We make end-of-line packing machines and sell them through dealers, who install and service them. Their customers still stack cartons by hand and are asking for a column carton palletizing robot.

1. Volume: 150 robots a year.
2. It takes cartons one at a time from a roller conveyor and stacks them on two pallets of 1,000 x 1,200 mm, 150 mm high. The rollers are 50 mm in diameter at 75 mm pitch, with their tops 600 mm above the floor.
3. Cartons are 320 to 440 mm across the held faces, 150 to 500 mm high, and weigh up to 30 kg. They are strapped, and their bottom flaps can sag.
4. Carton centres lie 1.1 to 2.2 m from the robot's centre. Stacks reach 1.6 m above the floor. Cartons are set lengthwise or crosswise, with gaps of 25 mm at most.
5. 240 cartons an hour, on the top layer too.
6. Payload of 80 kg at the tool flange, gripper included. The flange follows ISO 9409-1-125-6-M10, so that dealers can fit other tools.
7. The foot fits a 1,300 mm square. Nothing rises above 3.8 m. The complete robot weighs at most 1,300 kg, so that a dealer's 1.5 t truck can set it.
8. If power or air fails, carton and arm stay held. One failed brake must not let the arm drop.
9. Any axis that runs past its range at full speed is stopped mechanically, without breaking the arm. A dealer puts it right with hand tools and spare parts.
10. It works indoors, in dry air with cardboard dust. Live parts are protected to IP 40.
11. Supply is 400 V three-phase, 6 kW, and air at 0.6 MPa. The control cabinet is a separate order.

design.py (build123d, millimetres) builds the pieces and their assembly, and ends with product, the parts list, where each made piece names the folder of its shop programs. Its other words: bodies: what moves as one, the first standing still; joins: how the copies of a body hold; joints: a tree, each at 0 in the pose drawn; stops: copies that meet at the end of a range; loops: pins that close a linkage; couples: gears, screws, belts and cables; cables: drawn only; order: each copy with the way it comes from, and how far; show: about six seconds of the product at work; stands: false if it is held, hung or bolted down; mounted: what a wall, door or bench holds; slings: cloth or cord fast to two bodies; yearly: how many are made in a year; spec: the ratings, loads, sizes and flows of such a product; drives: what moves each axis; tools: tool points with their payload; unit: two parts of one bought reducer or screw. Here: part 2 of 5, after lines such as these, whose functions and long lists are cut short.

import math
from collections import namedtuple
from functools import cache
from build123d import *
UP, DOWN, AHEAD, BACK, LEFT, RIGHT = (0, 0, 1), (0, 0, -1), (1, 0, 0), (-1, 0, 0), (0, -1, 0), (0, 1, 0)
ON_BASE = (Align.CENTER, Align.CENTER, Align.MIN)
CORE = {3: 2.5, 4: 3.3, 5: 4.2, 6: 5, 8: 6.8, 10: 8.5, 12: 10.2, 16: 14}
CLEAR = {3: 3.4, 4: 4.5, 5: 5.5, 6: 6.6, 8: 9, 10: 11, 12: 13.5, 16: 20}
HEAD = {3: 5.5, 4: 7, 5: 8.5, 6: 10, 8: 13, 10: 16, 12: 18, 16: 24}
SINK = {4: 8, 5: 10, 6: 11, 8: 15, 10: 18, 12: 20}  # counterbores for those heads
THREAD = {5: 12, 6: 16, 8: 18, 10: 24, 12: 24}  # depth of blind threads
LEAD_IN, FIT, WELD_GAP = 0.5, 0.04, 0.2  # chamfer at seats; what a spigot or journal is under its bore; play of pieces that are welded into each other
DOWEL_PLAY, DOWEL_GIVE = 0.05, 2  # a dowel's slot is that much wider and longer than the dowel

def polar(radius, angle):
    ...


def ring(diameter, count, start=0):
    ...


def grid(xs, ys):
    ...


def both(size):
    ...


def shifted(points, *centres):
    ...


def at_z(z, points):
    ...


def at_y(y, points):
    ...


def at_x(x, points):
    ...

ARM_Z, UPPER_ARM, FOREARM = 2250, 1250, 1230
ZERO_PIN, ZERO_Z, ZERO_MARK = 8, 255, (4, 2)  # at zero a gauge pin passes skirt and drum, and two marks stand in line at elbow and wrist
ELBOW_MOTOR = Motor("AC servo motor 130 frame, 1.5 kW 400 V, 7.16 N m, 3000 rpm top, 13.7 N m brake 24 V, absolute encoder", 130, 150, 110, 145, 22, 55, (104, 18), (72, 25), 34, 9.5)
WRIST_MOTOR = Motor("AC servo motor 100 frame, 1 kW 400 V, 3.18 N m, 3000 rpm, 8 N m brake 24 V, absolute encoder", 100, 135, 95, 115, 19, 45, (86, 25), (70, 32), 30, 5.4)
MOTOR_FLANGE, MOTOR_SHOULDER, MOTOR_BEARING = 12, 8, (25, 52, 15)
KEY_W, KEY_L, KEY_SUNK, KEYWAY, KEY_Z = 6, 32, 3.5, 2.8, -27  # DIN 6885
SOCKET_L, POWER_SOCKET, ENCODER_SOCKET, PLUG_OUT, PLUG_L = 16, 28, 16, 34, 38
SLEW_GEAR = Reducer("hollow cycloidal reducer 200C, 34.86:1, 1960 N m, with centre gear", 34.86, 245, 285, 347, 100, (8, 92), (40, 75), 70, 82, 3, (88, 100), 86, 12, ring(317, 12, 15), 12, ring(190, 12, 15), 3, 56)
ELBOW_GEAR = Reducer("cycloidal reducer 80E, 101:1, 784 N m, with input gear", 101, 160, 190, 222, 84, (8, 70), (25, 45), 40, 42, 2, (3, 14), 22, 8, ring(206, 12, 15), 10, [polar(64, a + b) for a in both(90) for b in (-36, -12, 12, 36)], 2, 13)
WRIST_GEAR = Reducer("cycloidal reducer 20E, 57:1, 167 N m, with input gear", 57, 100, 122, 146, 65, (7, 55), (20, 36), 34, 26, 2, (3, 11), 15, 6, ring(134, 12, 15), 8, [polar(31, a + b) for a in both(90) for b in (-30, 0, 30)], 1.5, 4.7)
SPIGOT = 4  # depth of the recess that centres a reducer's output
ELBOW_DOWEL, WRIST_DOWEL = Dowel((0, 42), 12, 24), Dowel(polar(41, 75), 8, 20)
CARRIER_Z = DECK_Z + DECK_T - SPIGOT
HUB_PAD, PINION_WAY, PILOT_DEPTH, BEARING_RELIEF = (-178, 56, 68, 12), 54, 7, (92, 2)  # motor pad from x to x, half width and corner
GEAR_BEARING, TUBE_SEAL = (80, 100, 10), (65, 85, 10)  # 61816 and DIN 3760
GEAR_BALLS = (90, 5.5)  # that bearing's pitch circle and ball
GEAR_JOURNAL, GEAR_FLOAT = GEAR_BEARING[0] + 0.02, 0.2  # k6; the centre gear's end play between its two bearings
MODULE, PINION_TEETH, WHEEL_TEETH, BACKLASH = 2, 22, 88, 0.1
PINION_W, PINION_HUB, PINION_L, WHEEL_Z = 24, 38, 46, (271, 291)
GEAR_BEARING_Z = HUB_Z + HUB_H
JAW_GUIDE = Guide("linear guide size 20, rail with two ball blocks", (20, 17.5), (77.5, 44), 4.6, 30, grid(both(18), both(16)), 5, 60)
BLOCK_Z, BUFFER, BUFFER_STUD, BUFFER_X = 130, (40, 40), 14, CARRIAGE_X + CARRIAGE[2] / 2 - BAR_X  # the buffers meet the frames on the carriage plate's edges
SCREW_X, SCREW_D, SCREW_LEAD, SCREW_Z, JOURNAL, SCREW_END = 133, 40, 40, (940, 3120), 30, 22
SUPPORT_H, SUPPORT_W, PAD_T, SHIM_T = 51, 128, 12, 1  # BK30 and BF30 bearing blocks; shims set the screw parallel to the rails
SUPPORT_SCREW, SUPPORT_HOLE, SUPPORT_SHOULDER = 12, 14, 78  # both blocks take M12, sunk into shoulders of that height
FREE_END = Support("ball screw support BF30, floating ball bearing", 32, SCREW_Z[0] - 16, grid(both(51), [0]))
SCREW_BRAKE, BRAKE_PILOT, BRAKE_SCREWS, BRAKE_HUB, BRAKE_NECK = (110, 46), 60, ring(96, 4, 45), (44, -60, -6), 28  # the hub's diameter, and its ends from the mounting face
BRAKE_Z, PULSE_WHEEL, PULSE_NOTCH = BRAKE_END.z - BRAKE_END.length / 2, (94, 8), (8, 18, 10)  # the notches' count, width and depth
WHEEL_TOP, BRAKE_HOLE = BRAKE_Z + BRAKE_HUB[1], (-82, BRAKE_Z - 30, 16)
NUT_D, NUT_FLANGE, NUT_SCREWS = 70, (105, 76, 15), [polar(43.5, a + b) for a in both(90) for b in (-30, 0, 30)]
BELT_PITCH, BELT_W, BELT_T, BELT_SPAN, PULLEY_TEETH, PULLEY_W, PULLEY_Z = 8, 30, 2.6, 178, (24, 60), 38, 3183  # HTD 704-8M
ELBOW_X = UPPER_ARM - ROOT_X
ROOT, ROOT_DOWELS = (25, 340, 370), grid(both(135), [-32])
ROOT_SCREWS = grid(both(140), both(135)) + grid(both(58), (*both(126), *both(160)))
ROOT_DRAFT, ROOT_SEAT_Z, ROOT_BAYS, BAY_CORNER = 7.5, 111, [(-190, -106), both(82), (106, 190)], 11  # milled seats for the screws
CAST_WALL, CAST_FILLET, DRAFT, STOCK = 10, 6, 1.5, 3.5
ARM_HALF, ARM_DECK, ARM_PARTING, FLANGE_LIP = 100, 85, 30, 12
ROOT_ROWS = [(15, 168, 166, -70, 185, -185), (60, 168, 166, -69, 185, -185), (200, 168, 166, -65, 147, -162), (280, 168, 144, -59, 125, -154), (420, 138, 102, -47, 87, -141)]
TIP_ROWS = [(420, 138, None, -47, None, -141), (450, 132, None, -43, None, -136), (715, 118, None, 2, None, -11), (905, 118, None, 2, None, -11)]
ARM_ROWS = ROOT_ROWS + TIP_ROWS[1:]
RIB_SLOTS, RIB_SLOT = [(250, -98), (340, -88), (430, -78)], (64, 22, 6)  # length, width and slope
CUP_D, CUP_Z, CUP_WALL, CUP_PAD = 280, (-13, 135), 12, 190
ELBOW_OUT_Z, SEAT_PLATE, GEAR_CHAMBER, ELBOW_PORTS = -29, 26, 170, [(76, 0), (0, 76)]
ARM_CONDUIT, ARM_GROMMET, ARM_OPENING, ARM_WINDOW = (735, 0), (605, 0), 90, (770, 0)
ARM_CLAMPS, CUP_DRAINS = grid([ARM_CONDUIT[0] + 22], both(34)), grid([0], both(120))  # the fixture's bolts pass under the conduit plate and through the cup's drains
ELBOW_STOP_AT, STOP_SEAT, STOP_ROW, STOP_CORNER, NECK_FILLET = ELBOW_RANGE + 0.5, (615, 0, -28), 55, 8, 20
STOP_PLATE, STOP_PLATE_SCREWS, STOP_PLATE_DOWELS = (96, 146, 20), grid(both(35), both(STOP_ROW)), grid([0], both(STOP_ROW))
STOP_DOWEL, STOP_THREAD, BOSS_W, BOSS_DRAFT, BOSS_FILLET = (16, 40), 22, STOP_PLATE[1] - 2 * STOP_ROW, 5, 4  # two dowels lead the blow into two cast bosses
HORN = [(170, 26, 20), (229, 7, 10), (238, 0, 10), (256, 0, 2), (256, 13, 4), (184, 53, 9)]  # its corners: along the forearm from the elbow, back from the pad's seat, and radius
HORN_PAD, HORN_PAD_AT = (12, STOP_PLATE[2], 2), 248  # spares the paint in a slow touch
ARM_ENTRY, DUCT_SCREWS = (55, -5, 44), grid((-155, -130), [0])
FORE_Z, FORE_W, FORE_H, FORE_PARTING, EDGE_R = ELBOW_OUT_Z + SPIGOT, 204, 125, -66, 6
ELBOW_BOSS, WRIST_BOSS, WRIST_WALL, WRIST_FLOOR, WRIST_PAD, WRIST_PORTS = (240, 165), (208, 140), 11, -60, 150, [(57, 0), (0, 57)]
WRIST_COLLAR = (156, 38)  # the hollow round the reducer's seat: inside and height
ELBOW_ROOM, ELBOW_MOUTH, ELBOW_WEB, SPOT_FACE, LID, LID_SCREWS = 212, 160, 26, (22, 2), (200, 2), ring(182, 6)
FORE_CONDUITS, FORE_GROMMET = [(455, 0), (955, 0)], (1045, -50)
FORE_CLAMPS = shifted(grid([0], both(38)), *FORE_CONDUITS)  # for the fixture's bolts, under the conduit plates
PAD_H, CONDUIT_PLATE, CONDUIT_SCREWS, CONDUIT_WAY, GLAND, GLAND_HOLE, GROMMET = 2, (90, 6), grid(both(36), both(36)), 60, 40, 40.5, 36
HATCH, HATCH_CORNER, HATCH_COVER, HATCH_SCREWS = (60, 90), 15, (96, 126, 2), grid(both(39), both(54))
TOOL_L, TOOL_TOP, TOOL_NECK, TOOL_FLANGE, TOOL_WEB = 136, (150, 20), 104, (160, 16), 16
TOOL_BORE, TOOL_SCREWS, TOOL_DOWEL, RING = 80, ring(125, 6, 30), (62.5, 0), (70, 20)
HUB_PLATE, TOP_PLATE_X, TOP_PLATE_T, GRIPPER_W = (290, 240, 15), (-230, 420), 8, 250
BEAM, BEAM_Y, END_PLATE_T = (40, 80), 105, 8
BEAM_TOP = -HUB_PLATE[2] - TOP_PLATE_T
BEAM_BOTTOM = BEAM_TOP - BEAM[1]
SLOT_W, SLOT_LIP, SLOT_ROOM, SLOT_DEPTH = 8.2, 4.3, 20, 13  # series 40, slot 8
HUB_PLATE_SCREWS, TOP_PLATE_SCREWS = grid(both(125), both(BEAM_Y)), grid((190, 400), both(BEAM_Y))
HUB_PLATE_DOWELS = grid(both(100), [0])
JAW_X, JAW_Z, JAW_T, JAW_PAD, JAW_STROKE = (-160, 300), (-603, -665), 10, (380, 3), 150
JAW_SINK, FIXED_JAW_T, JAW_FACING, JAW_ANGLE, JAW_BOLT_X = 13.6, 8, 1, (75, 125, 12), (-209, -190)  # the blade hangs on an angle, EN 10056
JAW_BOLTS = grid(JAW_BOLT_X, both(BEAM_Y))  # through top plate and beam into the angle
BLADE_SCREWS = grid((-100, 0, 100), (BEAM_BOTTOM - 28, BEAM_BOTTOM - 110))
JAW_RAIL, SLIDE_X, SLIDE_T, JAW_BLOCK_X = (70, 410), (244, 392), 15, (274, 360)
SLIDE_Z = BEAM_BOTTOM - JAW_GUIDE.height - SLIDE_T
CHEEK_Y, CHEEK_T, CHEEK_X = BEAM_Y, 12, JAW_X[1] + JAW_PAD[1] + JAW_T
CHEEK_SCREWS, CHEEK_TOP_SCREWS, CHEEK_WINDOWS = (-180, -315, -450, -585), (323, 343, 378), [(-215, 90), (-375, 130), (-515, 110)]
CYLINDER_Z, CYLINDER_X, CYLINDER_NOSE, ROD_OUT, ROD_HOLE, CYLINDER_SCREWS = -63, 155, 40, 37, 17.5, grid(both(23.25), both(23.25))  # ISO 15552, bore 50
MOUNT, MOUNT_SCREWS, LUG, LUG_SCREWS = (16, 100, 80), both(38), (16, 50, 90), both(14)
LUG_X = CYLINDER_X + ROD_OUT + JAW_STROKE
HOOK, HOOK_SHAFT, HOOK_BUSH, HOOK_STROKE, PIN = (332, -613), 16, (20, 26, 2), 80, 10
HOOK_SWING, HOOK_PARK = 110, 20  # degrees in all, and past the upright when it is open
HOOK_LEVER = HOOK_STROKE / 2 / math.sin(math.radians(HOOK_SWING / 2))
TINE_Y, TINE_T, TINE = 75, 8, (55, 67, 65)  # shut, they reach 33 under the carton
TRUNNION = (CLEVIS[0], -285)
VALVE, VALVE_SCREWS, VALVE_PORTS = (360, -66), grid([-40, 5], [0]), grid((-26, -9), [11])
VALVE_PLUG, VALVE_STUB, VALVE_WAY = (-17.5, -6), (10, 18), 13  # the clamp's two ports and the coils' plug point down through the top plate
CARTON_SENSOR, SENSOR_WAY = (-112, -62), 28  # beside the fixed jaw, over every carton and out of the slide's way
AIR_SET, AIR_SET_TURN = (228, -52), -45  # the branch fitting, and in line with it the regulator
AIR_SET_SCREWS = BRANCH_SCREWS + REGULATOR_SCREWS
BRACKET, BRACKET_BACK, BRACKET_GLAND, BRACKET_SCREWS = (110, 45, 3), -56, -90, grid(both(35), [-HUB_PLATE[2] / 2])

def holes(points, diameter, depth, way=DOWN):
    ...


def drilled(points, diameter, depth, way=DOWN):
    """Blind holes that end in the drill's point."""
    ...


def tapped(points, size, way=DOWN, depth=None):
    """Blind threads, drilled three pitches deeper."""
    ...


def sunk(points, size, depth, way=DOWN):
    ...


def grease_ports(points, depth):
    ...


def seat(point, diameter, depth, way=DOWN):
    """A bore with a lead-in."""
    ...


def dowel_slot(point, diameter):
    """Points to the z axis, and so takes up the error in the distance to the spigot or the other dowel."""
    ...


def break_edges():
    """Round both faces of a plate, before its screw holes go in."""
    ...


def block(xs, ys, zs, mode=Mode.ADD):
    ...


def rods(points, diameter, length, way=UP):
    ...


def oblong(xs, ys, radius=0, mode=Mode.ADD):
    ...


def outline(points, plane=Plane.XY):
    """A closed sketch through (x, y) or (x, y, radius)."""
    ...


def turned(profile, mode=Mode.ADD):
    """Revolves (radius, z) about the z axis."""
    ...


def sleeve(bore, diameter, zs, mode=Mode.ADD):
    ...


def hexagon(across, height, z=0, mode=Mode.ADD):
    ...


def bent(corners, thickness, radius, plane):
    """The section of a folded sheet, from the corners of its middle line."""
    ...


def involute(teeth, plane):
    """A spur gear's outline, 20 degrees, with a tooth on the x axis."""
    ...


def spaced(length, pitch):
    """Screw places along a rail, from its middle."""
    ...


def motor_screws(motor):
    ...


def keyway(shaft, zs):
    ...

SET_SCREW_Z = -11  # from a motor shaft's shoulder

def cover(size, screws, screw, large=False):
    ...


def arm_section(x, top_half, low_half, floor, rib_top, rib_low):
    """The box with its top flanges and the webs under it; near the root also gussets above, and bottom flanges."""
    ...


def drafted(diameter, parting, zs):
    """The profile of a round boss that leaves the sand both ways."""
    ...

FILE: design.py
def arm_room(start=0):
    """The upper arm's hollow, from x = start."""
    half, top, end = ARM_HALF - CAST_WALL, ARM_DECK - CAST_WALL, ELBOW_X - CUP_D / 2 - 4
    rows = [(start, ARM_ROWS[0][3]), *[(row[0], row[3]) for row in ARM_ROWS[:-1]], (end, ARM_ROWS[-1][3])]
    with BuildPart() as room:
        for x, floor in rows:
            with BuildSketch(Plane.YZ.offset(x)):
                oblong(both(half), (floor + CAST_WALL + 1, top), CAST_FILLET)
        loft(ruled=True)
        fillet(room.faces().sort_by(Axis.X)[-1].edges(), CAST_FILLET - 1)
    return room.part


def pad(centre, size, z, height):
    """A raised face with draft; a negative height points down."""
    with BuildSketch(Plane.XY.offset(z)) as sketch:
        with Locations(centre):
            RectangleRounded(size[0] + 8, size[1] + 8, 10)
    extrude(sketch.sketch, height, taper=20)


def hatch(centre, z, depth):
    with BuildSketch(Plane.XY.offset(z)) as sketch:
        with Locations(centre):
            RectangleRounded(*HATCH, HATCH_CORNER)
    extrude(sketch.sketch, depth, mode=Mode.SUBTRACT)


ELBOW_MARK, WRIST_MARK = (CUP_D / 2 - 14, CUP_D / 2 + 4), (FOREARM + WRIST_BOSS[0] / 2 - 18, FOREARM + WRIST_BOSS[0] / 2 + 4)


def zero_mark(xs, z, way):
    """A groove on the link's middle line."""
    with BuildSketch(Plane.XY.offset(z)) as sketch:
        with Locations((sum(xs) / 2, 0)):
            SlotCenterToCenter(xs[1] - xs[0], ZERO_MARK[0])
    extrude(sketch.sketch, ZERO_MARK[1], dir=way, mode=Mode.SUBTRACT)


def recess(centre, diameter, top, floor, pad_d, stock):
    """The cup round a motor, with a raised pad in its floor."""
    lean = math.tan(math.radians(2)) * (top - floor)
    with BuildPart() as room:
        turned([(0, floor + stock), (pad_d / 2 - stock / 2, floor + stock), (pad_d / 2 + 2, floor - 4), (diameter / 2 - lean, floor - 4, CAST_FILLET), (diameter / 2, top), (diameter / 2, top + 60), (0, top + 60)])
    with Locations(centre):
        add(room.part, mode=Mode.SUBTRACT)


CUP_BORES = [(ELBOW_GEAR.flange + 4, ELBOW_OUT_Z + ELBOW_GEAR.collar[1]), (ELBOW_GEAR.body, ELBOW_OUT_Z + ELBOW_GEAR.case[1] + 2), (GEAR_CHAMBER, ARM_DECK - SEAT_PLATE)]
ARM_HATCH_Z = ARM_ROWS[-1][3] - PAD_H


def stop_bosses(stock=0):
    """They rise from the stop plate's seat into the box's sloping floor."""
    with BuildPart() as bosses:
        with BuildSketch(Plane.XY.offset(STOP_SEAT[2])) as seats:
            with Locations(*shifted(STOP_PLATE_DOWELS, STOP_SEAT[:2])):
                RectangleRounded(STOP_PLATE[0], BOSS_W, STOP_CORNER)
        extrude(seats.sketch, -STOP_SEAT[2], taper=-BOSS_DRAFT)
        if stock:
            extrude(seats.sketch, -stock, taper=BOSS_DRAFT)
    return bosses.part


def arm_beam(stock=0):
    """The ribbed box between the root plate and the cup, with stock on the faces that are milled."""
    with BuildPart() as pads:
        pad(ARM_CONDUIT, [CONDUIT_PLATE[0]] * 2, ARM_DECK - 1, 1 + PAD_H)
        pad(ARM_WINDOW, HATCH_COVER, ARM_HATCH_Z + PAD_H + 1, -1 - PAD_H - stock)
    with BuildPart() as beam:
        for rows in (ROOT_ROWS, TIP_ROWS):
            loft([arm_section(*row) for row in rows], ruled=True)
        add(stop_bosses(stock))
        fillet(beam.edges(Select.NEW), BOSS_FILLET)
        add(pads.part)
        holes([(ELBOW_X, 0, 2 * CUP_Z[1])], CUP_D - CUP_WALL, 4 * CUP_Z[1])
    return beam.part


def root_plate():
    """Drafted on its edges and its front; the channels between the flanges are cored, and flat."""
    thick, wide, high = ROOT
    edge = drafted(wide + 4, ARM_PARTING, both(high / 2))
    corners = [(*edge[0], 10), edge[1], (*edge[2], 10)]
    with BuildPart() as plate:
        extrude(outline(corners + [(-y, *rest) for y, *rest in corners[::-1]], Plane.YZ), 2 * thick, dir=AHEAD)
        extrude(outline([(0, -high / 2), *drafted(2 * (thick + ROOT_DRAFT), ARM_PARTING, both(high / 2)), (0, high / 2)], Plane.XZ), wide, both=True, mode=Mode.INTERSECT)
        block((thick, 2 * thick), both(wide), (ARM_ROWS[0][3] + FLANGE_LIP / 2, ARM_DECK - FLANGE_LIP / 2), Mode.SUBTRACT)
    return plate.part


def elbow_cup(stock=0):
    low, mid, top = drafted(CUP_D + 2, ARM_PARTING, CUP_Z)
    with BuildPart() as cup:
        turned([(0, low[1]), (*low, 4), mid, (*top, 4), (0, top[1])])
        recess((0, 0), CUP_D - 2 * CUP_WALL, CUP_Z[1], ARM_DECK, CUP_PAD, stock)
    return cup.part


def rib_slots():
    with BuildSketch(Plane.XZ) as sketch:
        with Locations(*RIB_SLOTS):
            SlotOverall(*RIB_SLOT[:2], rotation=RIB_SLOT[2])
    return sketch.sketch


def make_upper_arm():
    deck = ARM_DECK + PAD_H
    with BuildPart() as cup:
        add(elbow_cup())
        for diameter, z in CUP_BORES:
            holes([(0, 0, CUP_Z[0])], diameter, z - CUP_Z[0], UP)
        seat((0, 0, CUP_BORES[0][1]), ELBOW_GEAR.body, 1, UP)
        seat((0, 0, ARM_DECK), ELBOW_MOTOR.pilot, SEAT_PLATE)
        tapped(at_z(CUP_BORES[0][1], ELBOW_GEAR.screws), 8, UP)
        tapped(at_z(ARM_DECK, motor_screws(ELBOW_MOTOR)), 8)
        grease_ports(at_z(ARM_DECK, ELBOW_PORTS), SEAT_PLATE)
        holes(at_z(CUP_Z[0], CUP_DRAINS), CLEAR[6], ARM_DECK - CUP_Z[0], UP)
        zero_mark(ELBOW_MARK, CUP_Z[0], UP)
    with BuildPart() as root:
        add(root_plate())
        with BuildSketch(Plane.XY.offset(ROOT_SEAT_Z), Plane.XY.offset(-ROOT[2] / 2 - 10)):
            for ys in ROOT_BAYS:
                oblong((ROOT[0], 3 * ROOT[0]), ys, BAY_CORNER)
        extrude(amount=ROOT[2] / 2 + 10 - ROOT_SEAT_Z, mode=Mode.SUBTRACT)
        holes(at_x(0, ROOT_SCREWS), CLEAR[12], ROOT[0] + 1, AHEAD)
        holes(at_x(0, ROOT_DOWELS), 12.05, ROOT[0], AHEAD)
        holes(at_x(0, DUCT_SCREWS), 6, ROOT[0], AHEAD)
    with BuildPart() as arm:
        add([arm_beam(), root.part, Pos(ELBOW_X, 0) * cup.part])
        add(arm_room(), mode=Mode.SUBTRACT)
        hatch(ARM_WINDOW, ARM_HATCH_Z, 2 * CAST_WALL)
        extrude(rib_slots(), ARM_HALF + 2, both=True, mode=Mode.SUBTRACT)
        holes([(ARM_ENTRY[0], -ARM_HALF - 1, ARM_ENTRY[1])], ARM_ENTRY[2], 2 * CAST_WALL, RIGHT)
        holes([(*ARM_CONDUIT, deck)], CONDUIT_WAY, 2 * CAST_WALL)
        holes([(*ARM_GROMMET, deck)], ARM_OPENING, 2 * CAST_WALL)
        holes(at_z(deck, shifted(CONDUIT_SCREWS, ARM_CONDUIT)), 5, 2 * CAST_WALL)
        holes(at_z(deck, ARM_CLAMPS), CLEAR[6], 2 * CAST_WALL)
        holes(at_z(ARM_HATCH_Z, shifted(HATCH_SCREWS, ARM_WINDOW)), 5, 2 * CAST_WALL, UP)
        tapped(at_z(STOP_SEAT[2], shifted(STOP_PLATE_SCREWS, STOP_SEAT[:2])), 8, UP, STOP_THREAD)
        holes(at_z(STOP_SEAT[2], shifted(STOP_PLATE_DOWELS, STOP_SEAT[:2])), STOP_DOWEL[0], -STOP_SEAT[2], UP)
    return arm.part


def on_horn(along, back):
    """A point of the stop plate, measured along the forearm's drafted side where it meets the pad."""
    side = drafted(FORE_W, FORE_PARTING, (STOP_SEAT[2] - STOP_PLATE[2] - FORE_Z, 0))[0][0]
    (x, y), (u, v) = polar(along, ELBOW_STOP_AT), polar(side + HORN_PAD[2] + back, ELBOW_STOP_AT + 90)
    return ELBOW_X - STOP_SEAT[0] + x + u, y + v


def make_stop_plate():
    """Lies on the face that meets the arm."""
    length, width, thickness = STOP_PLATE
    horn = [(*on_horn(along, back), radius) for along, back, radius in HORN]
    half = [*horn, (length / 2, horn[-1][1], NECK_FILLET), (length / 2, width / 2, STOP_CORNER), (-length / 2, width / 2, STOP_CORNER)]
    with BuildPart() as plate:
        extrude(outline(half + [(x, -y, radius) for x, y, radius in half[::-1]]), thickness)
        holes(at_z(thickness, STOP_PLATE_SCREWS), CLEAR[8], thickness)
        for point in at_z(0, STOP_PLATE_DOWELS):
            seat(point, STOP_DOWEL[0] + DOWEL_PLAY, thickness, UP)
    return plate.part


def make_horn_pad():
    with BuildPart() as part:
        Box(*HORN_PAD, align=ON_BASE)
    return part.part


FORE_HATCH_Z = -FORE_H - PAD_H


def forearm_body(stock=0):
    """The outside of the casting, with stock on the faces that are milled."""
    elbow, wrist = ELBOW_BOSS[0] / 2, FOREARM - WRIST_BOSS[0] / 2
    with BuildPart() as arm:
        with BuildSketch(Plane.XY.offset(FORE_PARTING)) as plan:
            Circle(elbow)
            with Locations((FOREARM, 0)):
                Circle(WRIST_BOSS[0] / 2)
            oblong((0, FOREARM), both(FORE_W / 2))
            fillet([v for v in plan.vertices() if abs(abs(v.Y) - FORE_W / 2) < 1e-3], 40)
        extrude(plan.sketch, -FORE_PARTING, taper=DRAFT)
        fillet(arm.faces().sort_by(Axis.Z)[-1].edges(), EDGE_R)
        extrude(plan.sketch, -ELBOW_BOSS[1] - FORE_PARTING - stock, taper=DRAFT)
        low, far = -2 * ELBOW_BOSS[1], FOREARM + FORE_W
        belly = [(elbow - 14 - stock, -ELBOW_BOSS[1] - stock), (elbow + 26, -FORE_H, 20), (wrist + 4, -FORE_H, 20), (wrist + 19 + stock, -WRIST_BOSS[1] - stock), (far, -WRIST_BOSS[1] - stock), (far, low), (elbow - 14 - stock, low)]
        extrude(outline(belly, Plane.XZ), FORE_W, both=True, mode=Mode.SUBTRACT)
        recess((FOREARM, 0), WRIST_BOSS[0] - 2 * WRIST_WALL - 4, 0, WRIST_FLOOR, WRIST_PAD, stock)
        for centre in FORE_CONDUITS:
            pad(centre, [CONDUIT_PLATE[0]] * 2, -1, 1 + PAD_H)
            pad(centre, HATCH_COVER, 1 - FORE_H, -1 - PAD_H - stock)
    return arm.part


def forearm_room():
    with BuildPart() as room:
        with BuildSketch(Plane.YZ.offset(ELBOW_MOUTH / 2 + 5)):
            oblong(both(FORE_W / 2 - CAST_WALL - 1), (CAST_WALL - FORE_H, -CAST_WALL), CAST_FILLET)
        extrude(amount=FOREARM - WRIST_BOSS[0] / 2 - ELBOW_MOUTH / 2 - 10)
        fillet(room.edges().filter_by(Plane.YZ), CAST_FILLET - 1)
        floor = CAST_WALL + 4 - ELBOW_BOSS[1]
        turned([(0, floor), (ELBOW_ROOM / 2 - 10, floor, CAST_FILLET), (ELBOW_ROOM / 2, floor + 20, CAST_FILLET), (ELBOW_ROOM / 2, -ELBOW_WEB, CAST_FILLET), (0, -ELBOW_WEB)])
        with BuildSketch(Plane.XY.offset(CAST_WALL - FORE_H)) as collar:
            oblong((FOREARM - WRIST_BOSS[0], FOREARM - 30), both(FORE_W / 2 - CAST_WALL - 4))
            with Locations((FOREARM, 0)):
                Circle(WRIST_BOSS[0] / 2 - WRIST_WALL)
                Circle(WRIST_COLLAR[0] / 2, mode=Mode.SUBTRACT)
        with BuildPart():
            extrude(collar.sketch, WRIST_COLLAR[1])
            fillet(edges().filter_by(Plane.XY), 4)
    return room.part


def make_forearm():
    centre, case_z = (FOREARM, 0), -WRIST_BOSS[1]
    with BuildPart() as arm:
        add(forearm_body())
        add(forearm_room(), mode=Mode.SUBTRACT)
        holes([(0, 0, -ELBOW_BOSS[1])], ELBOW_MOUTH, 2 * CAST_WALL, UP)
        seat((0, 0, 0), ELBOW_GEAR.out, SPIGOT)
        holes(at_z(0, ELBOW_GEAR.out_screws), CLEAR[10], ELBOW_WEB)
        holes(at_z(-ELBOW_WEB, ELBOW_GEAR.out_screws), *SPOT_FACE, UP)
        extrude(dowel_slot((*ELBOW_DOWEL.at, -SPIGOT), ELBOW_DOWEL.d), -ELBOW_DOWEL.length / 2 - 1, mode=Mode.SUBTRACT)
        holes(at_z(-ELBOW_BOSS[1], LID_SCREWS), 5, 2 * CAST_WALL, UP)
        for place in FORE_CONDUITS:
            hatch(place, FORE_HATCH_Z, 2 * CAST_WALL)
            holes([(*place, PAD_H)], CONDUIT_WAY, 2 * CAST_WALL)
        holes(at_z(PAD_H, shifted(CONDUIT_SCREWS, *FORE_CONDUITS)), 5, 2 * CAST_WALL)
        holes(at_z(PAD_H, FORE_CLAMPS), CLEAR[6], 2 * CAST_WALL)
        holes(at_z(FORE_HATCH_Z, shifted(HATCH_SCREWS, *FORE_CONDUITS)), 5, 2 * CAST_WALL, UP)
        holes([(*FORE_GROMMET, 0)], GROMMET, 2 * CAST_WALL)
        seat((*centre, case_z), WRIST_GEAR.body, WRIST_FLOOR - SEAT_PLATE - case_z, UP)
        seat((*centre, WRIST_FLOOR), WRIST_MOTOR.pilot, SEAT_PLATE)
        tapped(at_z(case_z, shifted(WRIST_GEAR.screws, centre)), 6, UP)
        tapped(at_z(WRIST_FLOOR, shifted(motor_screws(WRIST_MOTOR), centre)), 8)
        grease_ports(at_z(WRIST_FLOOR, shifted(WRIST_PORTS, centre)), SEAT_PLATE)
        zero_mark(ELBOW_MARK, 0, DOWN)
        zero_mark(WRIST_MARK, case_z, UP)
    return arm.part


def make_hatch_cover():
    return cover(HATCH_COVER, HATCH_SCREWS, 5)


def make_elbow_lid():
    with BuildPart() as lid:
        Cylinder(LID[0] / 2, LID[1], align=ON_BASE)
        holes(at_z(LID[1], LID_SCREWS), CLEAR[5], LID[1])
    return lid.part


def make_conduit_plate():
    width, thickness = CONDUIT_PLATE
    with BuildPart() as plate:
        with BuildSketch():
            RectangleRounded(width, width, 4)
        extrude(amount=thickness)
        holes([(0, 0, thickness)], GLAND_HOLE, thickness)
        holes(at_z(thickness, CONDUIT_SCREWS), CLEAR[5], thickness)
    return plate.part


# Gripper

TOOL_H = TOOL_L + SPIGOT
TOOL_OUTSIDE = [(TOOL_FLANGE[0] / 2 - 1, 0), (TOOL_FLANGE[0] / 2, 1), (TOOL_FLANGE[0] / 2, TOOL_FLANGE[1]), (TOOL_NECK / 2, TOOL_FLANGE[1]), (TOOL_NECK / 2, TOOL_H - TOOL_TOP[1] - 23),
                (TOOL_TOP[0] / 2, TOOL_H - TOOL_TOP[1]), (TOOL_TOP[0] / 2, TOOL_H - 1), (TOOL_TOP[0] / 2 - 1, TOOL_H)]


HUB_MARK = (0, -TOOL_TOP[0] / 2, TOOL_H - TOOL_TOP[1] / 2)


def make_tool_hub():
    with BuildPart() as hub:
        turned([(0, 0), *TOOL_OUTSIDE, (0, TOOL_H)])
        seat((0, 0, TOOL_H), WRIST_GEAR.out, SPIGOT)
        seat((0, 0, 0), TOOL_BORE, TOOL_L - TOOL_WEB, UP)
        holes(at_z(TOOL_L, WRIST_GEAR.out_screws), CLEAR[8], TOOL_WEB)
        extrude(dowel_slot((*WRIST_DOWEL.at, TOOL_L), WRIST_DOWEL.d), -WRIST_DOWEL.length / 2 - 1, mode=Mode.SUBTRACT)
        drilled([HUB_MARK], *ZERO_MARK, RIGHT)
        holes(at_z(0, [*TOOL_SCREWS, TOOL_DOWEL]), 10, TOOL_FLANGE[1], UP)
    return hub.part


def make_centring_ring():
    outer, half = (TOOL_BORE - FIT) / 2, RING[1] / 2
    with BuildPart() as part:
        turned([(RING[0] / 2, -half), (outer - 1, -half), (outer, 1 - half), (outer, half - 1), (outer - 1, half), (RING[0] / 2, half)])
    return part.part


RING_SEAT = TOOL_BORE - 3 * FIT

def make_hub_plate():
    length, width, thickness = HUB_PLATE
    with BuildPart() as plate:
        with BuildSketch():
            RectangleRounded(length, width, 4)
        extrude(amount=-thickness)
        seat((0, 0, 0), RING_SEAT, RING[1] / 2)
        holes([(0, 0, 0)], RING[0], thickness)
        holes(at_z(0, TOOL_SCREWS), CLEAR[10], thickness)
        holes([(*TOOL_DOWEL, 0)], 10.05, thickness)
        holes(at_z(0, HUB_PLATE_SCREWS), CLEAR[8], thickness)
        holes(at_z(0, HUB_PLATE_DOWELS), 8, thickness)
        holes([(*CARTON_SENSOR, 0)], SENSOR_WAY, thickness)
        tapped(at_y(-width / 2, BRACKET_SCREWS), 5, RIGHT)
    return plate.part


MOUNT_TOP_SCREWS = grid([CYLINDER_X + MOUNT[0] / 2], MOUNT_SCREWS)
BOX_SCREWS = shifted(VALVE_SCREWS, VALVE) + shifted([tuple(Vector(point).rotate(Axis.Z, AIR_SET_TURN))[:2] for point in AIR_SET_SCREWS], AIR_SET)
VALVE_WAYS = shifted([*VALVE_PORTS, VALVE_PLUG], VALVE)


def make_top_plate():
    with BuildPart() as plate:
        block(TOP_PLATE_X, both(GRIPPER_W / 2), (0, TOP_PLATE_T))
        break_edges()
        holes([(0, 0, TOP_PLATE_T)], 150, TOP_PLATE_T)
        holes(at_z(TOP_PLATE_T, HUB_PLATE_SCREWS + TOP_PLATE_SCREWS + JAW_BOLTS + MOUNT_TOP_SCREWS), CLEAR[8], TOP_PLATE_T)
        holes(at_z(TOP_PLATE_T, BOX_SCREWS), 4, TOP_PLATE_T)
        holes([(*HUB_PLATE_DOWELS[0], TOP_PLATE_T)], 8 + DOWEL_PLAY, TOP_PLATE_T)
        extrude(dowel_slot((*HUB_PLATE_DOWELS[1], 0), 8), TOP_PLATE_T, mode=Mode.SUBTRACT)
        holes([(*CARTON_SENSOR, TOP_PLATE_T)], 12.5, TOP_PLATE_T)
        holes(at_z(TOP_PLATE_T, VALVE_WAYS), VALVE_WAY, TOP_PLATE_T)
    return plate.part


BEAM_CORES = grid([0], both(BEAM[0] / 2))
BEAM_BOLTS = [(x - TOP_PLATE_X[0], 0, BEAM[1] / 2) for x in JAW_BOLT_X]
BEAM_VOID = [(0, -11), (6, -11), (13, -3), (13, 3), (6, 11), (0, 11)]


def beam_outline():
    """The 40 x 80 profile with its six slots."""
    half, high = BEAM[0] / 2, BEAM[1] / 2
    slot = [(SLOT_W / 2, 0), (SLOT_W / 2, SLOT_LIP), (SLOT_ROOM / 2, SLOT_LIP), (SLOT_ROOM / 2, SLOT_LIP + 2.5), (5, SLOT_DEPTH)]
    slot = [(-a, b) for a, b in slot] + slot[::-1]
    side = [(a, b - high) for a, b in slot] + [(half - 2, -high), (half, 2 - high)] + [(half - b, a + z) for _, z in BEAM_CORES for a, b in slot] + [(half, high - 2), (half - 2, high)]
    return side + [(-y, -z) for y, z in side], BEAM_VOID[1:-1] + [(-y, -z) for y, z in BEAM_VOID[1:-1]]


def make_beam():
    length = TOP_PLATE_X[1] - TOP_PLATE_X[0]
    section, void = beam_outline()
    with BuildPart() as beam:
        extrude(outline(section, Plane.YZ), length, dir=AHEAD)
        extrude(outline(void, Plane.YZ), length, dir=AHEAD, mode=Mode.SUBTRACT)
        holes(at_x(0, BEAM_CORES), CORE[8], length, AHEAD)
        holes(at_x(0, BEAM_CORES), 8, THREAD[8], AHEAD)
        holes(at_x(length, BEAM_CORES), 8, THREAD[8], BACK)
        holes(BEAM_BOLTS, CLEAR[8], BEAM[1])
    return beam.part


END_PLATE_SCREWS = shifted(BEAM_CORES, *grid(both(BEAM_Y), [0]))


def make_end_plate():
    with BuildPart() as plate:
        with BuildSketch():
            RectangleRounded(GRIPPER_W, BEAM[1], 4)
        extrude(amount=END_PLATE_T)
        holes(at_z(END_PLATE_T, END_PLATE_SCREWS), CLEAR[8], END_PLATE_T)
    return plate.part


BLADE_X = JAW_X[0] - JAW_FACING - FIXED_JAW_T
ANGLE_BOLTS, ANGLE_SCREWS = shifted(JAW_BOLTS, (-BLADE_X, 0)), shifted(BLADE_SCREWS, (0, -BEAM_BOTTOM))


def countersunk(points, size, thickness):
    """Through a plate that lies on z = 0, from below."""
    holes(at_z(0, points), CLEAR[size], thickness, UP)
    with Locations(*points):
        Cone(JAW_SINK / 2, CLEAR[size] / 2, (JAW_SINK - CLEAR[size]) / 2, align=ON_BASE, mode=Mode.SUBTRACT)


def make_jaw_angle():
    """From its outer corner: the short leg lies under the beams, and the long one backs the blade. Its root radius is left off"""
    foot, leg, wall = JAW_ANGLE
    with BuildPart() as angle:
        extrude(outline([(0, 0), (-foot, 0), (-foot, -wall), (-wall, -wall), (-wall, -leg), (0, -leg)], Plane.XZ), GRIPPER_W / 2, both=True)
        holes(at_z(0, ANGLE_BOLTS), 8, wall)
        holes(at_x(0, ANGLE_SCREWS), 6, wall, BACK)
    return angle.part


def make_fixed_jaw():
    """A thin blade that slips out between two cartons. Lies on its gripping face; y is the height."""
    with BuildPart() as jaw:
        with BuildSketch():
            oblong(both(GRIPPER_W / 2), (JAW_Z[0], BEAM_BOTTOM), 6)
        extrude(amount=FIXED_JAW_T)
        break_edges()
        countersunk(BLADE_SCREWS, 6, FIXED_JAW_T)
    return jaw.part


def make_blade_facing():
    with BuildPart() as part:
        with BuildSketch():
            oblong(both(GRIPPER_W / 2 - 2), (JAW_Z[0] + 2, JAW_Z[0] + JAW_PAD[0]), 6)
        extrude(amount=JAW_FACING)
    return part.part


JAW_SCREWS = grid(both(CHEEK_Y), CHEEK_SCREWS)


def make_moving_jaw():
    """Lies on its gripping face; y is the height."""
    with BuildPart() as jaw:
        with BuildSketch():
            oblong(both(GRIPPER_W / 2), (JAW_Z[1], SLIDE_Z), 4)
        extrude(amount=JAW_T)
        break_edges()
        countersunk(JAW_SCREWS, 6, JAW_T)
    return jaw.part


def make_jaw_pad():
    with BuildPart() as part:
        with BuildSketch():
            oblong(both(GRIPPER_W / 2 - 2), (2, JAW_PAD[0]), 6)
            with Locations(*[(y, z - JAW_Z[1]) for y, z in JAW_SCREWS if z - JAW_Z[1] < JAW_PAD[0]]):
                Circle(JAW_SINK / 2 + 1, mode=Mode.SUBTRACT)
        extrude(amount=JAW_PAD[1])
    return part.part


SLIDE_MIDDLE = sum(SLIDE_X) / 2
SLIDE_SCREWS = shifted(JAW_GUIDE.holes, *grid(JAW_BLOCK_X, both(BEAM_Y)))
SLIDE_CHEEK_SCREWS, SLIDE_LUG_SCREWS = grid(CHEEK_TOP_SCREWS, both(CHEEK_Y)), grid([LUG_X + LUG[0] / 2], LUG_SCREWS)


def make_slide_plate():
    with BuildPart() as plate:
        with BuildSketch():
            oblong(SLIDE_X, both(GRIPPER_W / 2 + 5), 4)
        extrude(amount=SLIDE_T)
        holes(at_z(SLIDE_T, SLIDE_SCREWS), CLEAR[5], SLIDE_T)
        sunk(at_z(SLIDE_T, SLIDE_CHEEK_SCREWS), 6, SLIDE_T)
        holes(at_z(SLIDE_T, SLIDE_LUG_SCREWS), CLEAR[8], SLIDE_T)
    return plate.part


def make_jaw_cheek():
    """Lies flat; y is the height."""
    with BuildPart() as cheek:
        with BuildSketch():
            add(outline([(CHEEK_X, JAW_Z[1]), (SLIDE_X[1], JAW_Z[1], 10), (SLIDE_X[1], SLIDE_Z), (CHEEK_X, SLIDE_Z)]))
            for z, height in CHEEK_WINDOWS:
                oblong((CHEEK_X + 26, SLIDE_X[1] - 12), (z - height / 2, z + height / 2), 12, Mode.SUBTRACT)
        extrude(amount=CHEEK_T / 2, both=True)
        break_edges()
        holes([(*HOOK, CHEEK_T / 2)], HOOK_BUSH[0], CHEEK_T)
        holes([(*TRUNNION, CHEEK_T / 2)], PIN, CHEEK_T)
        tapped(at_x(CHEEK_X, grid(CHEEK_SCREWS, [0])), 6, AHEAD)
        tapped(at_y(SLIDE_Z, grid(CHEEK_TOP_SCREWS, [0])), 6, LEFT)
    return cheek.part


MOUNT_H = BEAM_TOP - CYLINDER_Z


def make_cylinder_mount():
    """Lies on the face that meets the cylinder, about the cylinder's axis; y is the height."""
    thickness, width, height = MOUNT
    with BuildPart() as mount:
        block(both(width / 2), (MOUNT_H - height, MOUNT_H), (0, thickness))
        seat((0, 0, 0), CYLINDER_NOSE, thickness, UP)
        holes(at_z(thickness, CYLINDER_SCREWS), CLEAR[8], thickness)
        tapped(at_y(MOUNT_H, grid(MOUNT_SCREWS, [thickness / 2])), 8, LEFT)
    return mount.part


LUG_H = CYLINDER_Z - SLIDE_Z - SLIDE_T


def make_rod_lug():
    thickness, width, height = LUG
    with BuildPart() as lug:
        block(both(width / 2), (-LUG_H, height - LUG_H), (0, thickness))
        holes([(0, 0, thickness)], ROD_HOLE, thickness)
        tapped(at_y(-LUG_H, grid(LUG_SCREWS, [thickness / 2])), 8, RIGHT)
    return lug.part


HOOK_HALF, HOOK_SHOULDER = CHEEK_Y + CHEEK_T / 2, CHEEK_Y - CHEEK_T / 2 - HOOK_BUSH[2] - 0.3
HOOK_OUTSIDE = [((HOOK_SHAFT + 4) / 2, 0), ((HOOK_SHAFT + 4) / 2, HOOK_SHOULDER), ((HOOK_SHAFT - 0.06) / 2, HOOK_SHOULDER), ((HOOK_SHAFT - 0.06) / 2, HOOK_HALF - 1), (HOOK_SHAFT / 2 - 1, HOOK_HALF)]


def make_hook_shaft():
    with BuildPart() as shaft:
        turned([(0, 0), *HOOK_OUTSIDE, (0, HOOK_HALF)])
        mirror(about=Plane.XY)
    return shaft.part


LEVER_EYE = polar(HOOK_LEVER, HOOK_SWING / 2 - HOOK_PARK)


def tine(lever):
    """Its blade pointing down."""
    inner, outer, length = TINE
    with BuildPart() as part:
        with BuildSketch():
            add(outline([(0, 12), (outer, 12, 16), (outer, 25 - length), (inner + 4, -length), (inner, -length), (inner, -12, 5), (0, -12)]))
            Circle(16)
            if lever:
                SlotCenterPoint(Vector(LEVER_EYE) / 2, LEVER_EYE, 24)
                with Locations(LEVER_EYE):
                    Circle(PIN / 2 + 0.025, mode=Mode.SUBTRACT)
            Circle(HOOK_OUTSIDE[0][0] + 0.1, mode=Mode.SUBTRACT)
        extrude(amount=TINE_T / 2, both=True)
    return part.part


def make_tine():
    return tine(False)


def make_lever_tine():
    return tine(True)


EYE_W, CLIP = 16, (8, 1)  # DIN 6799
SPACER = (11, 14, CHEEK_Y - CHEEK_T / 2 - EYE_W / 2 - 0.5)  # a tube on each side of the cylinder's eye
TRUNNION_CLIP = CHEEK_Y + CHEEK_T / 2 + 0.2
TRUNNION_HALF = TRUNNION_CLIP + 4


def make_trunnion_pin():
    with BuildPart() as pin:
        turned([(0, 0), ((PIN - FIT) / 2, 0), ((PIN - FIT) / 2, TRUNNION_HALF - LEAD_IN), ((PIN - FIT) / 2 - LEAD_IN, TRUNNION_HALF), (0, TRUNNION_HALF)])
        sleeve(CLIP[0], 2 * PIN, (TRUNNION_CLIP, TRUNNION_CLIP + CLIP[1] + 0.05), Mode.SUBTRACT)
        mirror(about=Plane.XY)
    return pin.part


def make_trunnion_spacer():
    with BuildPart() as spacer:
        sleeve(*SPACER[:2], (0, SPACER[2]))
    return spacer.part


def make_conduit_bracket():
    width, top, thickness = BRACKET
    front = -HUB_PLATE[1] / 2 - thickness / 2
    with BuildPart() as bracket:
        extrude(bent([(front, -HUB_PLATE[2]), (front, top - thickness / 2), (BRACKET_BACK, top - thickness / 2)], thickness, thickness, Plane.YZ), width / 2, both=True)
        holes([(0, BRACKET_GLAND, top)], GLAND_HOLE, thickness)
        holes(at_y(-HUB_PLATE[1] / 2, BRACKET_SCREWS), CLEAR[5], thickness, LEFT)
    return bracket.part


# Standard parts

@cache
def cap_screw(size, length):
    head, radius = HEAD[size] / 2, size / 2
    with BuildPart() as screw:
        turned([(0, -length), (radius - 0.5, -length), (radius, 0.5 - length), (radius, 0), (head, 0), (head, 0.9 * size), (0.9 * head, size), (0, size)])
        hexagon(0.8 * size, 0.55 * size, 0.45 * size, Mode.SUBTRACT)
    return screw.part


@cache
def button_screw(size, length):
    head, radius, high = {5: 9.5, 6: 10.5, 8: 14}[size] / 2, size / 2, 0.55 * size
    with BuildPart() as screw:
        turned([(0, -length), (radius - 0.5, -length), (radius, 0.5 - length), (radius, 0), (head, 0), (head, 0.15 * high), (0.85 * head, 0.55 * high), (0.45 * head, high), (0, high)])
        hexagon(0.6 * size, 0.6 * high, 0.4 * high, Mode.SUBTRACT)
    return screw.part


def flat_screw(size, length):
    head = 1.12 * size
    with BuildPart() as screw:
        turned([(0, -length), (size / 2 - 0.5, -length), (size / 2, 0.5 - length), (size / 2, size / 2 - head), (head, 0), (0, 0)])
        hexagon(0.65 * size, 0.4 * size, -0.4 * size, Mode.SUBTRACT)
    return screw.part


def set_screw(size, length):
    with BuildPart() as screw:
        turned([(0, -length), (size / 2 - 0.6, -length), (size / 2, 0.6 - length), (size / 2, 0), (0, 0)])
        hexagon(size / 2, 0.39 * size, -0.39 * size, Mode.SUBTRACT)
    return screw.part


@cache
def nut(size, across, height):
    with BuildPart() as part:
        hexagon(across, height)
        holes([(0, 0, height)], size, height)
    return part.part


@cache
def washer(bore, diameter, thickness):
    with BuildPart() as part:
        sleeve(bore, diameter, (0, thickness))
    return part.part


@cache
def dowel(diameter, length):
    radius, end = diameter / 2, diameter / 10
    with BuildPart() as pin:
        turned([(0, 0), (radius - end, 0), (radius, end), (radius, length - end), (radius - end, length), (0, length)])
    return pin.part


def o_ring(bore, cord):
    with BuildPart() as part:
        Torus((bore + cord) / 2, cord / 2)
    return part.part


@cache
def e_clip():
    with BuildPart() as clip:
        sleeve(CLIP[0], 2 * CLIP[0], (0, CLIP[1]))
        extrude(outline([(0, 3), (10, 4.2), (10, -4.2), (0, -3)]), CLIP[1], mode=Mode.SUBTRACT)
    return clip.part


@cache
def standoff(size, across, height, stud):
    with BuildPart() as part:
        hexagon(across, height)
        rods([(0, 0, 0)], size, stud, DOWN)
        holes([(0, 0, height)], size, min(height - 2, 16))
    return part.part


@cache
def slot_nut(size):
    """Bears on z = 0, under the lips of a slot; its sprung ball keeps it where it is put."""
    with BuildPart() as part:
        half = [(3.9, 2), (3.9, 0), (6.8, 0), (6.8, -2.5), (4, -6.5)]
        extrude(outline(half + [(-y, z) for y, z in half[::-1]], Plane.YZ), 10, both=True)
        with Locations((7, 0, SLOT_LIP - SLOT_DEPTH + 2.5)):
            Sphere(2.5)
        holes([(0, 0, 2)], size, 9)
    return part.part


def make_anchor():
    with BuildPart() as stud:
        turned([(0, 0), (8, 0), (8, 52), (6, 55), (0, 55)])  # its length in the concrete is left off
    return stud.part


def make_key():
    with BuildPart() as key:
        with BuildSketch(Plane.YZ):
            SlotOverall(KEY_L, KEY_W, rotation=90)
        extrude(amount=KEY_W)
    return key.part


def make_grease_nipple():
    with BuildPart() as nipple:
        hexagon(7, 3)
        turned([(0, -5), (3, -5), (3, 0), (3, 4), (2, 7), (3.2, 9), (2, 11), (0, 11)])
    return nipple.part


@cache
def ball_bearing(bore, diameter, width):
    inner, outer = bore / 2, diameter / 2
    race, mid = (outer - inner) / 4, width / 2
    half = [(inner, 0), (inner + race, 0), (inner + race, 0.6 * mid), (inner + 2 * race, 0.3 * mid), (outer - race, 0.6 * mid), (outer - race, 0), (outer, 0)]
    with BuildPart() as bearing:
        turned(half + [(r, width - z) for r, z in half[::-1]])
    return bearing.part


def gear_bearing_ring(outer):
    """The row of balls is one bead on the inner ring, and runs in the outer ring's groove"""
    (bore, diameter, width), (circle, ball) = GEAR_BEARING, GEAR_BALLS
    with BuildPart() as part:
        sleeve(*((circle + FIT, diameter) if outer else (bore, circle - FIT)), (0, width))
        with Locations((0, 0, width / 2)):
            Torus(circle / 2, ball / 2 + FIT * outer, mode=Mode.SUBTRACT if outer else Mode.ADD)
    return part.part


def lip_seal(bore, diameter, width):
    inner, outer = bore / 2, diameter / 2
    with BuildPart() as seal:
        turned([(inner + 1, 0), (outer, 0), (outer, width), (outer - 2, width), (outer - 2, 2), (inner + 3, 2), (inner + 2.5, 0.9 * width), (inner, 0.7 * width)])
    return seal.part


# Servo motors

def motor_room(motor):
    """The hollow's diameter, and where the stator's stack begins and ends."""
    return motor.frame - 16, 42, motor.body - 24 - motor.brake


def motor_sockets(motor):
    """Where the power and the encoder socket leave the case, and their threads."""
    return [((motor.frame / 2, 0, motor.body - 24), POWER_SOCKET), ((motor.cap[0] / 2, 0, motor.body + motor.cover[1] + motor.cap[1] / 2), ENCODER_SOCKET)]


@cache
def motor_case(motor):
    half, cover_z = motor.frame / 2, motor.body + motor.cover[1]
    flat, top = (motor.circle / 2 - 8) * math.sqrt(2) - half, cover_z + motor.cap[1]
    journal, race, width = MOTOR_BEARING
    with BuildPart() as case:
        with BuildSketch():
            RectangleRounded(motor.frame, motor.frame, 0.12 * motor.frame)
        extrude(amount=MOTOR_FLANGE)
        corners = [(half, flat), (flat, half), (-flat, half), (-half, flat)]
        extrude(outline([(way * x, way * y, 14) for way in (1, -1) for x, y in corners]), motor.body)
        turned([(0, -5), (motor.pilot / 2 - 1, -5), ((motor.pilot - FIT) / 2, -4), ((motor.pilot - FIT) / 2, 0), (0, 0)])
        turned([(0, motor.body), (motor.cover[0] / 2, motor.body), (motor.cover[0] / 2, cover_z, 5), (motor.cap[0] / 2, cover_z), (motor.cap[0] / 2, top, 5), (0, top)])
        for (x, y, z), thread in motor_sockets(motor):
            rods([(x - 2, y, z)], thread, SOCKET_L + 2, AHEAD)
        room, cap, way = motor_room(motor)[0] / 2, motor.cap[0] / 2 - 4, journal / 2 + 0.5
        turned([(0, -5), (way, -5), (way, 6), (race / 2, 6), (race / 2, 6 + width), (room, 6 + width), (room, motor.body - 4), (race / 2, motor.body - 4), (race / 2, motor.body + width - 4),
                (way, motor.body + width - 4), (way, cover_z), (cap, cover_z), (cap, top - 3), (0, top - 3)], Mode.SUBTRACT)
        holes(at_z(MOTOR_FLANGE, motor_screws(motor)), CLEAR[8], MOTOR_FLANGE)
    return case.part


@cache
def motor_stator(motor):
    room, low, high = motor_room(motor)
    bore = motor.frame / 4 + 0.7
    with BuildPart() as stator:
        turned([(bore, low), (bore + 3, low), (bore + 3, low - 16, 3), (room / 2 - 6, low - 16, 3), (room / 2 - 6, low), (room / 2, low),
                (room / 2, high), (room / 2 - 6, high), (room / 2 - 6, high + 16, 3), (bore + 3, high + 16, 3), (bore + 3, high), (bore, high)])
    return stator.part


@cache
def motor_rotor(motor):
    _, low, high = motor_room(motor)
    shaft, journal, pack, end = (motor.shaft - FIT / 2) / 2, (MOTOR_BEARING[0] - FIT) / 2, motor.frame / 4, motor.body + MOTOR_BEARING[2] - 4
    with BuildPart() as rotor:
        turned([(0, -motor.reach), (shaft - 1, -motor.reach), (shaft, 1 - motor.reach), (shaft, -MOTOR_SHOULDER), (journal, -MOTOR_SHOULDER), (journal, 21.1), (journal + 3, 21.1), (journal + 3, low),
                (pack, low), (pack, high), (journal + 3, high), (journal + 3, motor.body - 4.1), (journal, motor.body - 4.1), (journal, end), (5, end), (5, motor.body + motor.cover[1] + 14), (0, motor.body + motor.cover[1] + 14)])
        with Locations((motor.shaft / 2 - KEY_SUNK, 0, KEY_Z)):
            add(make_key(), mode=Mode.SUBTRACT)
        holes([(0, 0, -motor.reach)], 8, 19, UP)
    return rotor.part


def motor_brake(motor):
    room, top = motor_room(motor)[0] / 2, motor.brake - 6
    with BuildPart() as brake:
        turned([(16, 0), (room - 4, 0), (room - 4, 5), (room - 12, 5), (room - 12, 11), (room, 11), (room, top), (22, top), (22, 11), (16, 11)])
    return brake.part


@cache
def make_encoder():
    with BuildPart() as encoder:
        turned([(5.2, 0), (24, 0), (24, 12), (28, 12), (28, 13.6), (20, 13.6), (20, 19), (0, 19), (0, 15), (5.2, 15)])
    return encoder.part


@cache
def angle_plug(thread):
    """Screws onto a socket along z; its cable leaves along x."""
    with BuildPart() as plug:
        turned([(0, 4), (thread / 2 + 3, 4), (thread / 2 + 3, 20), (thread / 2, 20), (thread / 2, PLUG_OUT + thread / 2, 6), (0, PLUG_OUT + thread / 2)])
        rods([(0, 0, PLUG_OUT)], 0.75 * thread, PLUG_L, AHEAD)
        holes([(0, 0, 0)], thread, SOCKET_L, UP)
    return plug.part


# Cycloidal reducers. Teeth and lobes are left off

def gear_sizes(gear):
    """Diameters of the pin ring, its pins, the carrier's journals and the cranks; heights of the two bearings, and of the discs."""
    h = gear.height
    return (gear.out + gear.body) / 2, gear.body / 32, 0.96 * gear.out, gear.out / 9, (0.21 * h, 0.62 * h, 0.11 * h), (0.335 * h, 0.475 * h, 0.13 * h)


def gear_posts(gear):
    return ring(0.62 * gear.out + 0.2 * gear.bore, gear.cranks, 180 / gear.cranks), gear.out / 5.5


def spur_d(gear):
    return 2 * gear.crank - gear.nose - 1


def cord_z(gear):
    return gear.collar[1] + 8


def reducer_case(gear):
    bore, pin, _, _, _, (low, high, disc) = gear_sizes(gear)
    body, (z0, z1), (f0, f1) = (gear.body - FIT) / 2, gear.case, gear.collar
    with BuildPart() as case:
        turned([(bore / 2, z0), (body, z0), (body, f0), (gear.flange / 2, f0), (gear.flange / 2, f1), (body, f1), (body, z1 - 1), (body - 1, z1), (bore / 2, z1)])
        sleeve(gear.body - 1.6 * gear.cord, gear.body, [cord_z(gear) + 0.65 * z for z in both(gear.cord)], Mode.SUBTRACT)
        rods(at_z(low, ring(bore, 24)), pin, high + disc - low)
        holes(at_z(f1, gear.screws), CLEAR[gear.screw], f1 - f0)
    return case.part


def face_ring(gear):
    """The bore of the O-ring in the output face."""
    return round(gear.out - 3.5 * gear.cord - 1)


def reducer_carrier(gear, pin=None):
    _, _, journal, crank, (low, high, width), _ = gear_sizes(gear)
    out, inner, journal = (gear.out - FIT) / 2, gear.bore / 2 + 1, (journal - FIT) / 2
    top = min(gear.height, gear.spur[0] - 1) if gear.spur[0] > low else gear.height
    with BuildPart() as carrier:
        turned([(inner, 0), (out - LEAD_IN, 0), (out, LEAD_IN), (out, low - 0.1), (journal, low - 0.1), (journal, low + width), (inner, low + width)])
        turned([(inner, high), (journal, high), (journal, high + width + 0.1), (out, high + width + 0.1), (out, top), (inner, top)])
        rods(at_z(low, gear_posts(gear)[0]), gear_posts(gear)[1], high - low + 1)
        holes(at_z(gear.height, ring(2 * gear.crank, gear.cranks)), crank, gear.height - (low if gear.spur[0] > low else 0))
        if gear.spur[0] < low:
            holes(at_z(0, ring(2 * gear.crank, gear.cranks)), spur_d(gear) + 2, gear.spur[1] + 1, UP)
        sleeve(face_ring(gear) - 0.4 * gear.cord, face_ring(gear) + 2.4 * gear.cord, (0, 0.8 * gear.cord), Mode.SUBTRACT)
        holes(at_z(0, gear.out_screws), gear.out_screw, low + width - 2, UP)
        if pin:
            seat((*pin.at, 0), pin.d, pin.length / 2 + 2, UP)
    return carrier.part


CARRIER_TOP = SLEW_GEAR.spur[0] - 1


def make_slew_carrier():
    """With the seat of the centre gear's lower bearing."""
    depth = GEAR_BEARING[2] + GEAR_FLOAT
    with BuildPart() as carrier:
        add(reducer_carrier(SLEW_GEAR))
        holes([(0, 0, CARRIER_TOP)], GEAR_BEARING[1], depth)
        holes([(0, 0, CARRIER_TOP - depth)], *BEARING_RELIEF)
    return carrier.part


def reducer_crank(gear):
    _, _, _, crank, (start, _, _), (low, high, disc) = gear_sizes(gear)
    with BuildPart() as part:
        rods([(0, 0, min(start, gear.spur[0]))], crank, gear.height - min(start, gear.spur[0]))
        rods([(0, 0, gear.spur[0])], spur_d(gear), gear.spur[1] - gear.spur[0])
        rods([(1, 0, low), (-1, 0, high)], 1.4 * crank, disc)
    return part.part


def reducer_disc(gear):
    bore, pin, _, crank, _, (_, _, disc) = gear_sizes(gear)
    with BuildPart() as part:
        sleeve(gear.bore + 5, bore - pin - 3, (0, disc))
        holes(at_z(disc, ring(2 * gear.crank, gear.cranks)), 1.4 * crank, disc)
        holes(at_z(disc, gear_posts(gear)[0]), gear_posts(gear)[1] + 4, disc)
    return part.part


def reducer_bearing(gear):
    bore, _, journal, _, (_, _, width), _ = gear_sizes(gear)
    return ball_bearing(journal, bore, width)


def reducer_seal(gear):
    """Drawn free: its lip is smaller than the carrier that it runs on."""
    bore = gear_sizes(gear)[0]
    return lip_seal(gear.out - (bore - gear.out) / 8, bore, 0.2 * gear.height - gear.case[0])


INPUT_D = 38


def input_gear(gear, motor, length):
    """From the shoulder of the motor's shaft downward."""
    socket = motor.reach - MOTOR_SHOULDER + 1
    with BuildPart() as part:
        turned([(0, 0), (INPUT_D / 2, 0), (INPUT_D / 2, -socket - 4), (gear.nose / 2, -socket - 10), (gear.nose / 2, -length), (0, -length)])
        seat((0, 0, 0), motor.shaft, socket)
        keyway(motor.shaft, (-socket, 0))
        holes([(0, 0, SET_SCREW_Z)], 6, INPUT_D, AHEAD)
    return part.part


def make_centre_gear():
    """From the reducer's output face; a shoulder at each end bears on a bearing."""
    low, high = (z - CARRIER_Z for z in WHEEL_Z)
    shoulder, journal, nose = GEAR_BEARING_Z - CARRIER_Z, GEAR_JOURNAL / 2, SLEW_GEAR.nose / 2
    pilot, foot, top = (GEAR_BEARING[0] - FIT) / 2, CARRIER_TOP - GEAR_BEARING[2], shoulder + GEAR_BEARING[2]
    with BuildPart() as gear:
        turned([(0, foot), (pilot - LEAD_IN, foot), (pilot, foot + LEAD_IN), (pilot, CARRIER_TOP), (nose, CARRIER_TOP), (nose, shoulder), (journal, shoulder), (journal, top - LEAD_IN), (journal - LEAD_IN, top), (0, top)])
        extrude(involute(WHEEL_TEETH, Plane.XY.offset(low)), high - low, dir=UP)
        holes([(0, 0, top)], SLEW_GEAR.bore, top)
    return gear.part


# Lift parts

def guide_section(guide, play):
    width, height = guide.rail
    half = [(width / 2 + play, 0), (width / 2 + play, 0.35 * height + play), (0.38 * width + play, 0.5 * height), (0.38 * width + play, 0.65 * height - play), (width / 2 + play, 0.8 * height - play), (width / 2 + play, height + play)]
    return outline(half + [(-y, z) for y, z in half[::-1]], Plane.YZ)


def rail_seat(guide):
    return guide.rail[1] - guide.screw - 2


def guide_rail(guide, length):
    with BuildPart() as rail:
        extrude(guide_section(guide, 0), length / 2, both=True)
        places = at_z(guide.rail[1], grid(spaced(length, guide.pitch), [0]))
        holes(places, CLEAR[guide.screw], guide.rail[1])
        holes(places, HEAD[guide.screw] + 1, guide.rail[1] - rail_seat(guide))
    return rail.part


def guide_block(guide):
    length, width = guide.block
    with BuildPart() as part:
        block(both(0.36 * length), both(width / 2), (guide.gap, guide.height))
        block(both(length / 2), both(width / 2 - 1), (guide.gap, guide.height - 1))
        extrude(guide_section(guide, 0.04), length, both=True, mode=Mode.SUBTRACT)
        holes(at_z(guide.height, guide.holes), guide.screw, 1.6 * guide.screw)
    return part.part


def make_buffer():
    with BuildPart() as part:
        turned([(0, -BUFFER_STUD), (4, -BUFFER_STUD), (4, 0), (BUFFER[0] / 2, 0), (BUFFER[0] / 2, BUFFER[1], 4), (0, BUFFER[1])])
    return part.part


SCREW_TOP = PULLEY_Z + PULLEY_W - 1
SCREW_FOOT = WHEEL_TOP + 1
SCREW_KEYS = [(SCREW_END / 2 - KEY_SUNK, 0, z) for z in (SCREW_TOP - 2 - KEY_L / 2, BRAKE_Z + sum(BRAKE_HUB[1:]) / 2)]


def make_ball_screw():
    """The ball track is left off."""
    journal, end, low, hub = JOURNAL / 2, (SCREW_END - FIT / 2) / 2, SCREW_Z[0] - FREE_END.length, BRAKE_Z + BRAKE_HUB[2]
    with BuildPart() as screw:
        turned([(0, SCREW_FOOT), (end - 1, SCREW_FOOT), (end, SCREW_FOOT + 1), (end, hub), (BRAKE_NECK / 2, hub), (BRAKE_NECK / 2, low - 1), (journal, low), (journal, SCREW_Z[0]), (SCREW_D / 2, SCREW_Z[0]),
                (SCREW_D / 2, SCREW_Z[1]), (journal, SCREW_Z[1]), (journal, PULLEY_Z), (end, PULLEY_Z), (end, SCREW_TOP - 1), (end - 1, SCREW_TOP), (0, SCREW_TOP)])
        with Locations(*SCREW_KEYS):
            add(make_key(), mode=Mode.SUBTRACT)
        holes([(0, 0, SCREW_TOP)], 8, 19)
        holes([(0, 0, SCREW_FOOT)], 8, 19, UP)
    return screw.part


BRAKE_DISC = (80, (-16, -8))


def make_screw_brake():
    """Hangs under its mounting face."""
    (diameter, length), (disc, zs), pilot = SCREW_BRAKE, BRAKE_DISC, (BRAKE_PILOT - FIT) / 2
    with BuildPart() as brake:
        turned([(0, -length), (diameter / 2, -length, 2), (diameter / 2, 0), (pilot, 0), (pilot, 3), (pilot - 1, 4), (0, 4)])
        holes([(0, 0, 4)], BRAKE_HUB[0] + 2, 2 * length)
        sleeve(BRAKE_HUB[0], disc + 2, (zs[0] - 0.1, zs[1] + 0.1), Mode.SUBTRACT)
        holes(at_z(0, BRAKE_SCREWS), CLEAR[6], length)
    return brake.part


def make_brake_rotor():
    diameter, low, high = BRAKE_HUB
    with BuildPart() as rotor:
        rods([(0, 0, low)], diameter, high - low)
        sleeve(SCREW_END, *BRAKE_DISC)
        seat((0, 0, high), SCREW_END, high - low)
        keyway(SCREW_END, (low, high))
    return rotor.part


def make_ball_nut():
    diameter, flats, thickness = NUT_FLANGE
    with BuildPart() as part:
        with BuildSketch():
            Circle(diameter / 2)
            Rectangle(flats, diameter, mode=Mode.INTERSECT)
        extrude(amount=-thickness)
        turned([(0, -thickness - 18), (NUT_D / 2 - 1, -thickness - 18), (NUT_D / 2 - 1, -1), ((NUT_D - FIT) / 2, -1), ((NUT_D - FIT) / 2, 83), (NUT_D / 2 - 1, 84), (0, 84)])
        holes([(0, 0, 84)], SCREW_D + 0.08, 140)
        holes(at_z(0, NUT_SCREWS), CLEAR[8], thickness)
    return part.part


SUPPORT_EAR, SUPPORT_RACE = 14, 46  # the screws' seat above the axis; where the rings part


def support_block(end):
    half, shoulder = end.length / 2, SUPPORT_SHOULDER - SUPPORT_H
    with BuildPart() as part:
        block((-SUPPORT_H, shoulder), both(SUPPORT_W / 2), both(half))
        block((0, 38), both(38), both(half))
        turned([(0, -half), (21, -half), (21, 6 - half), (SUPPORT_RACE / 2, 6 - half), (SUPPORT_RACE / 2, half - 6), (21, half - 6), (21, half), (0, half)], Mode.SUBTRACT)
        holes(at_x(shoulder, end.holes), SUPPORT_HOLE, SUPPORT_SHOULDER, BACK)
        holes(at_x(shoulder, end.holes), SINK[SUPPORT_SCREW], shoulder - SUPPORT_EAR, BACK)
    return part.part
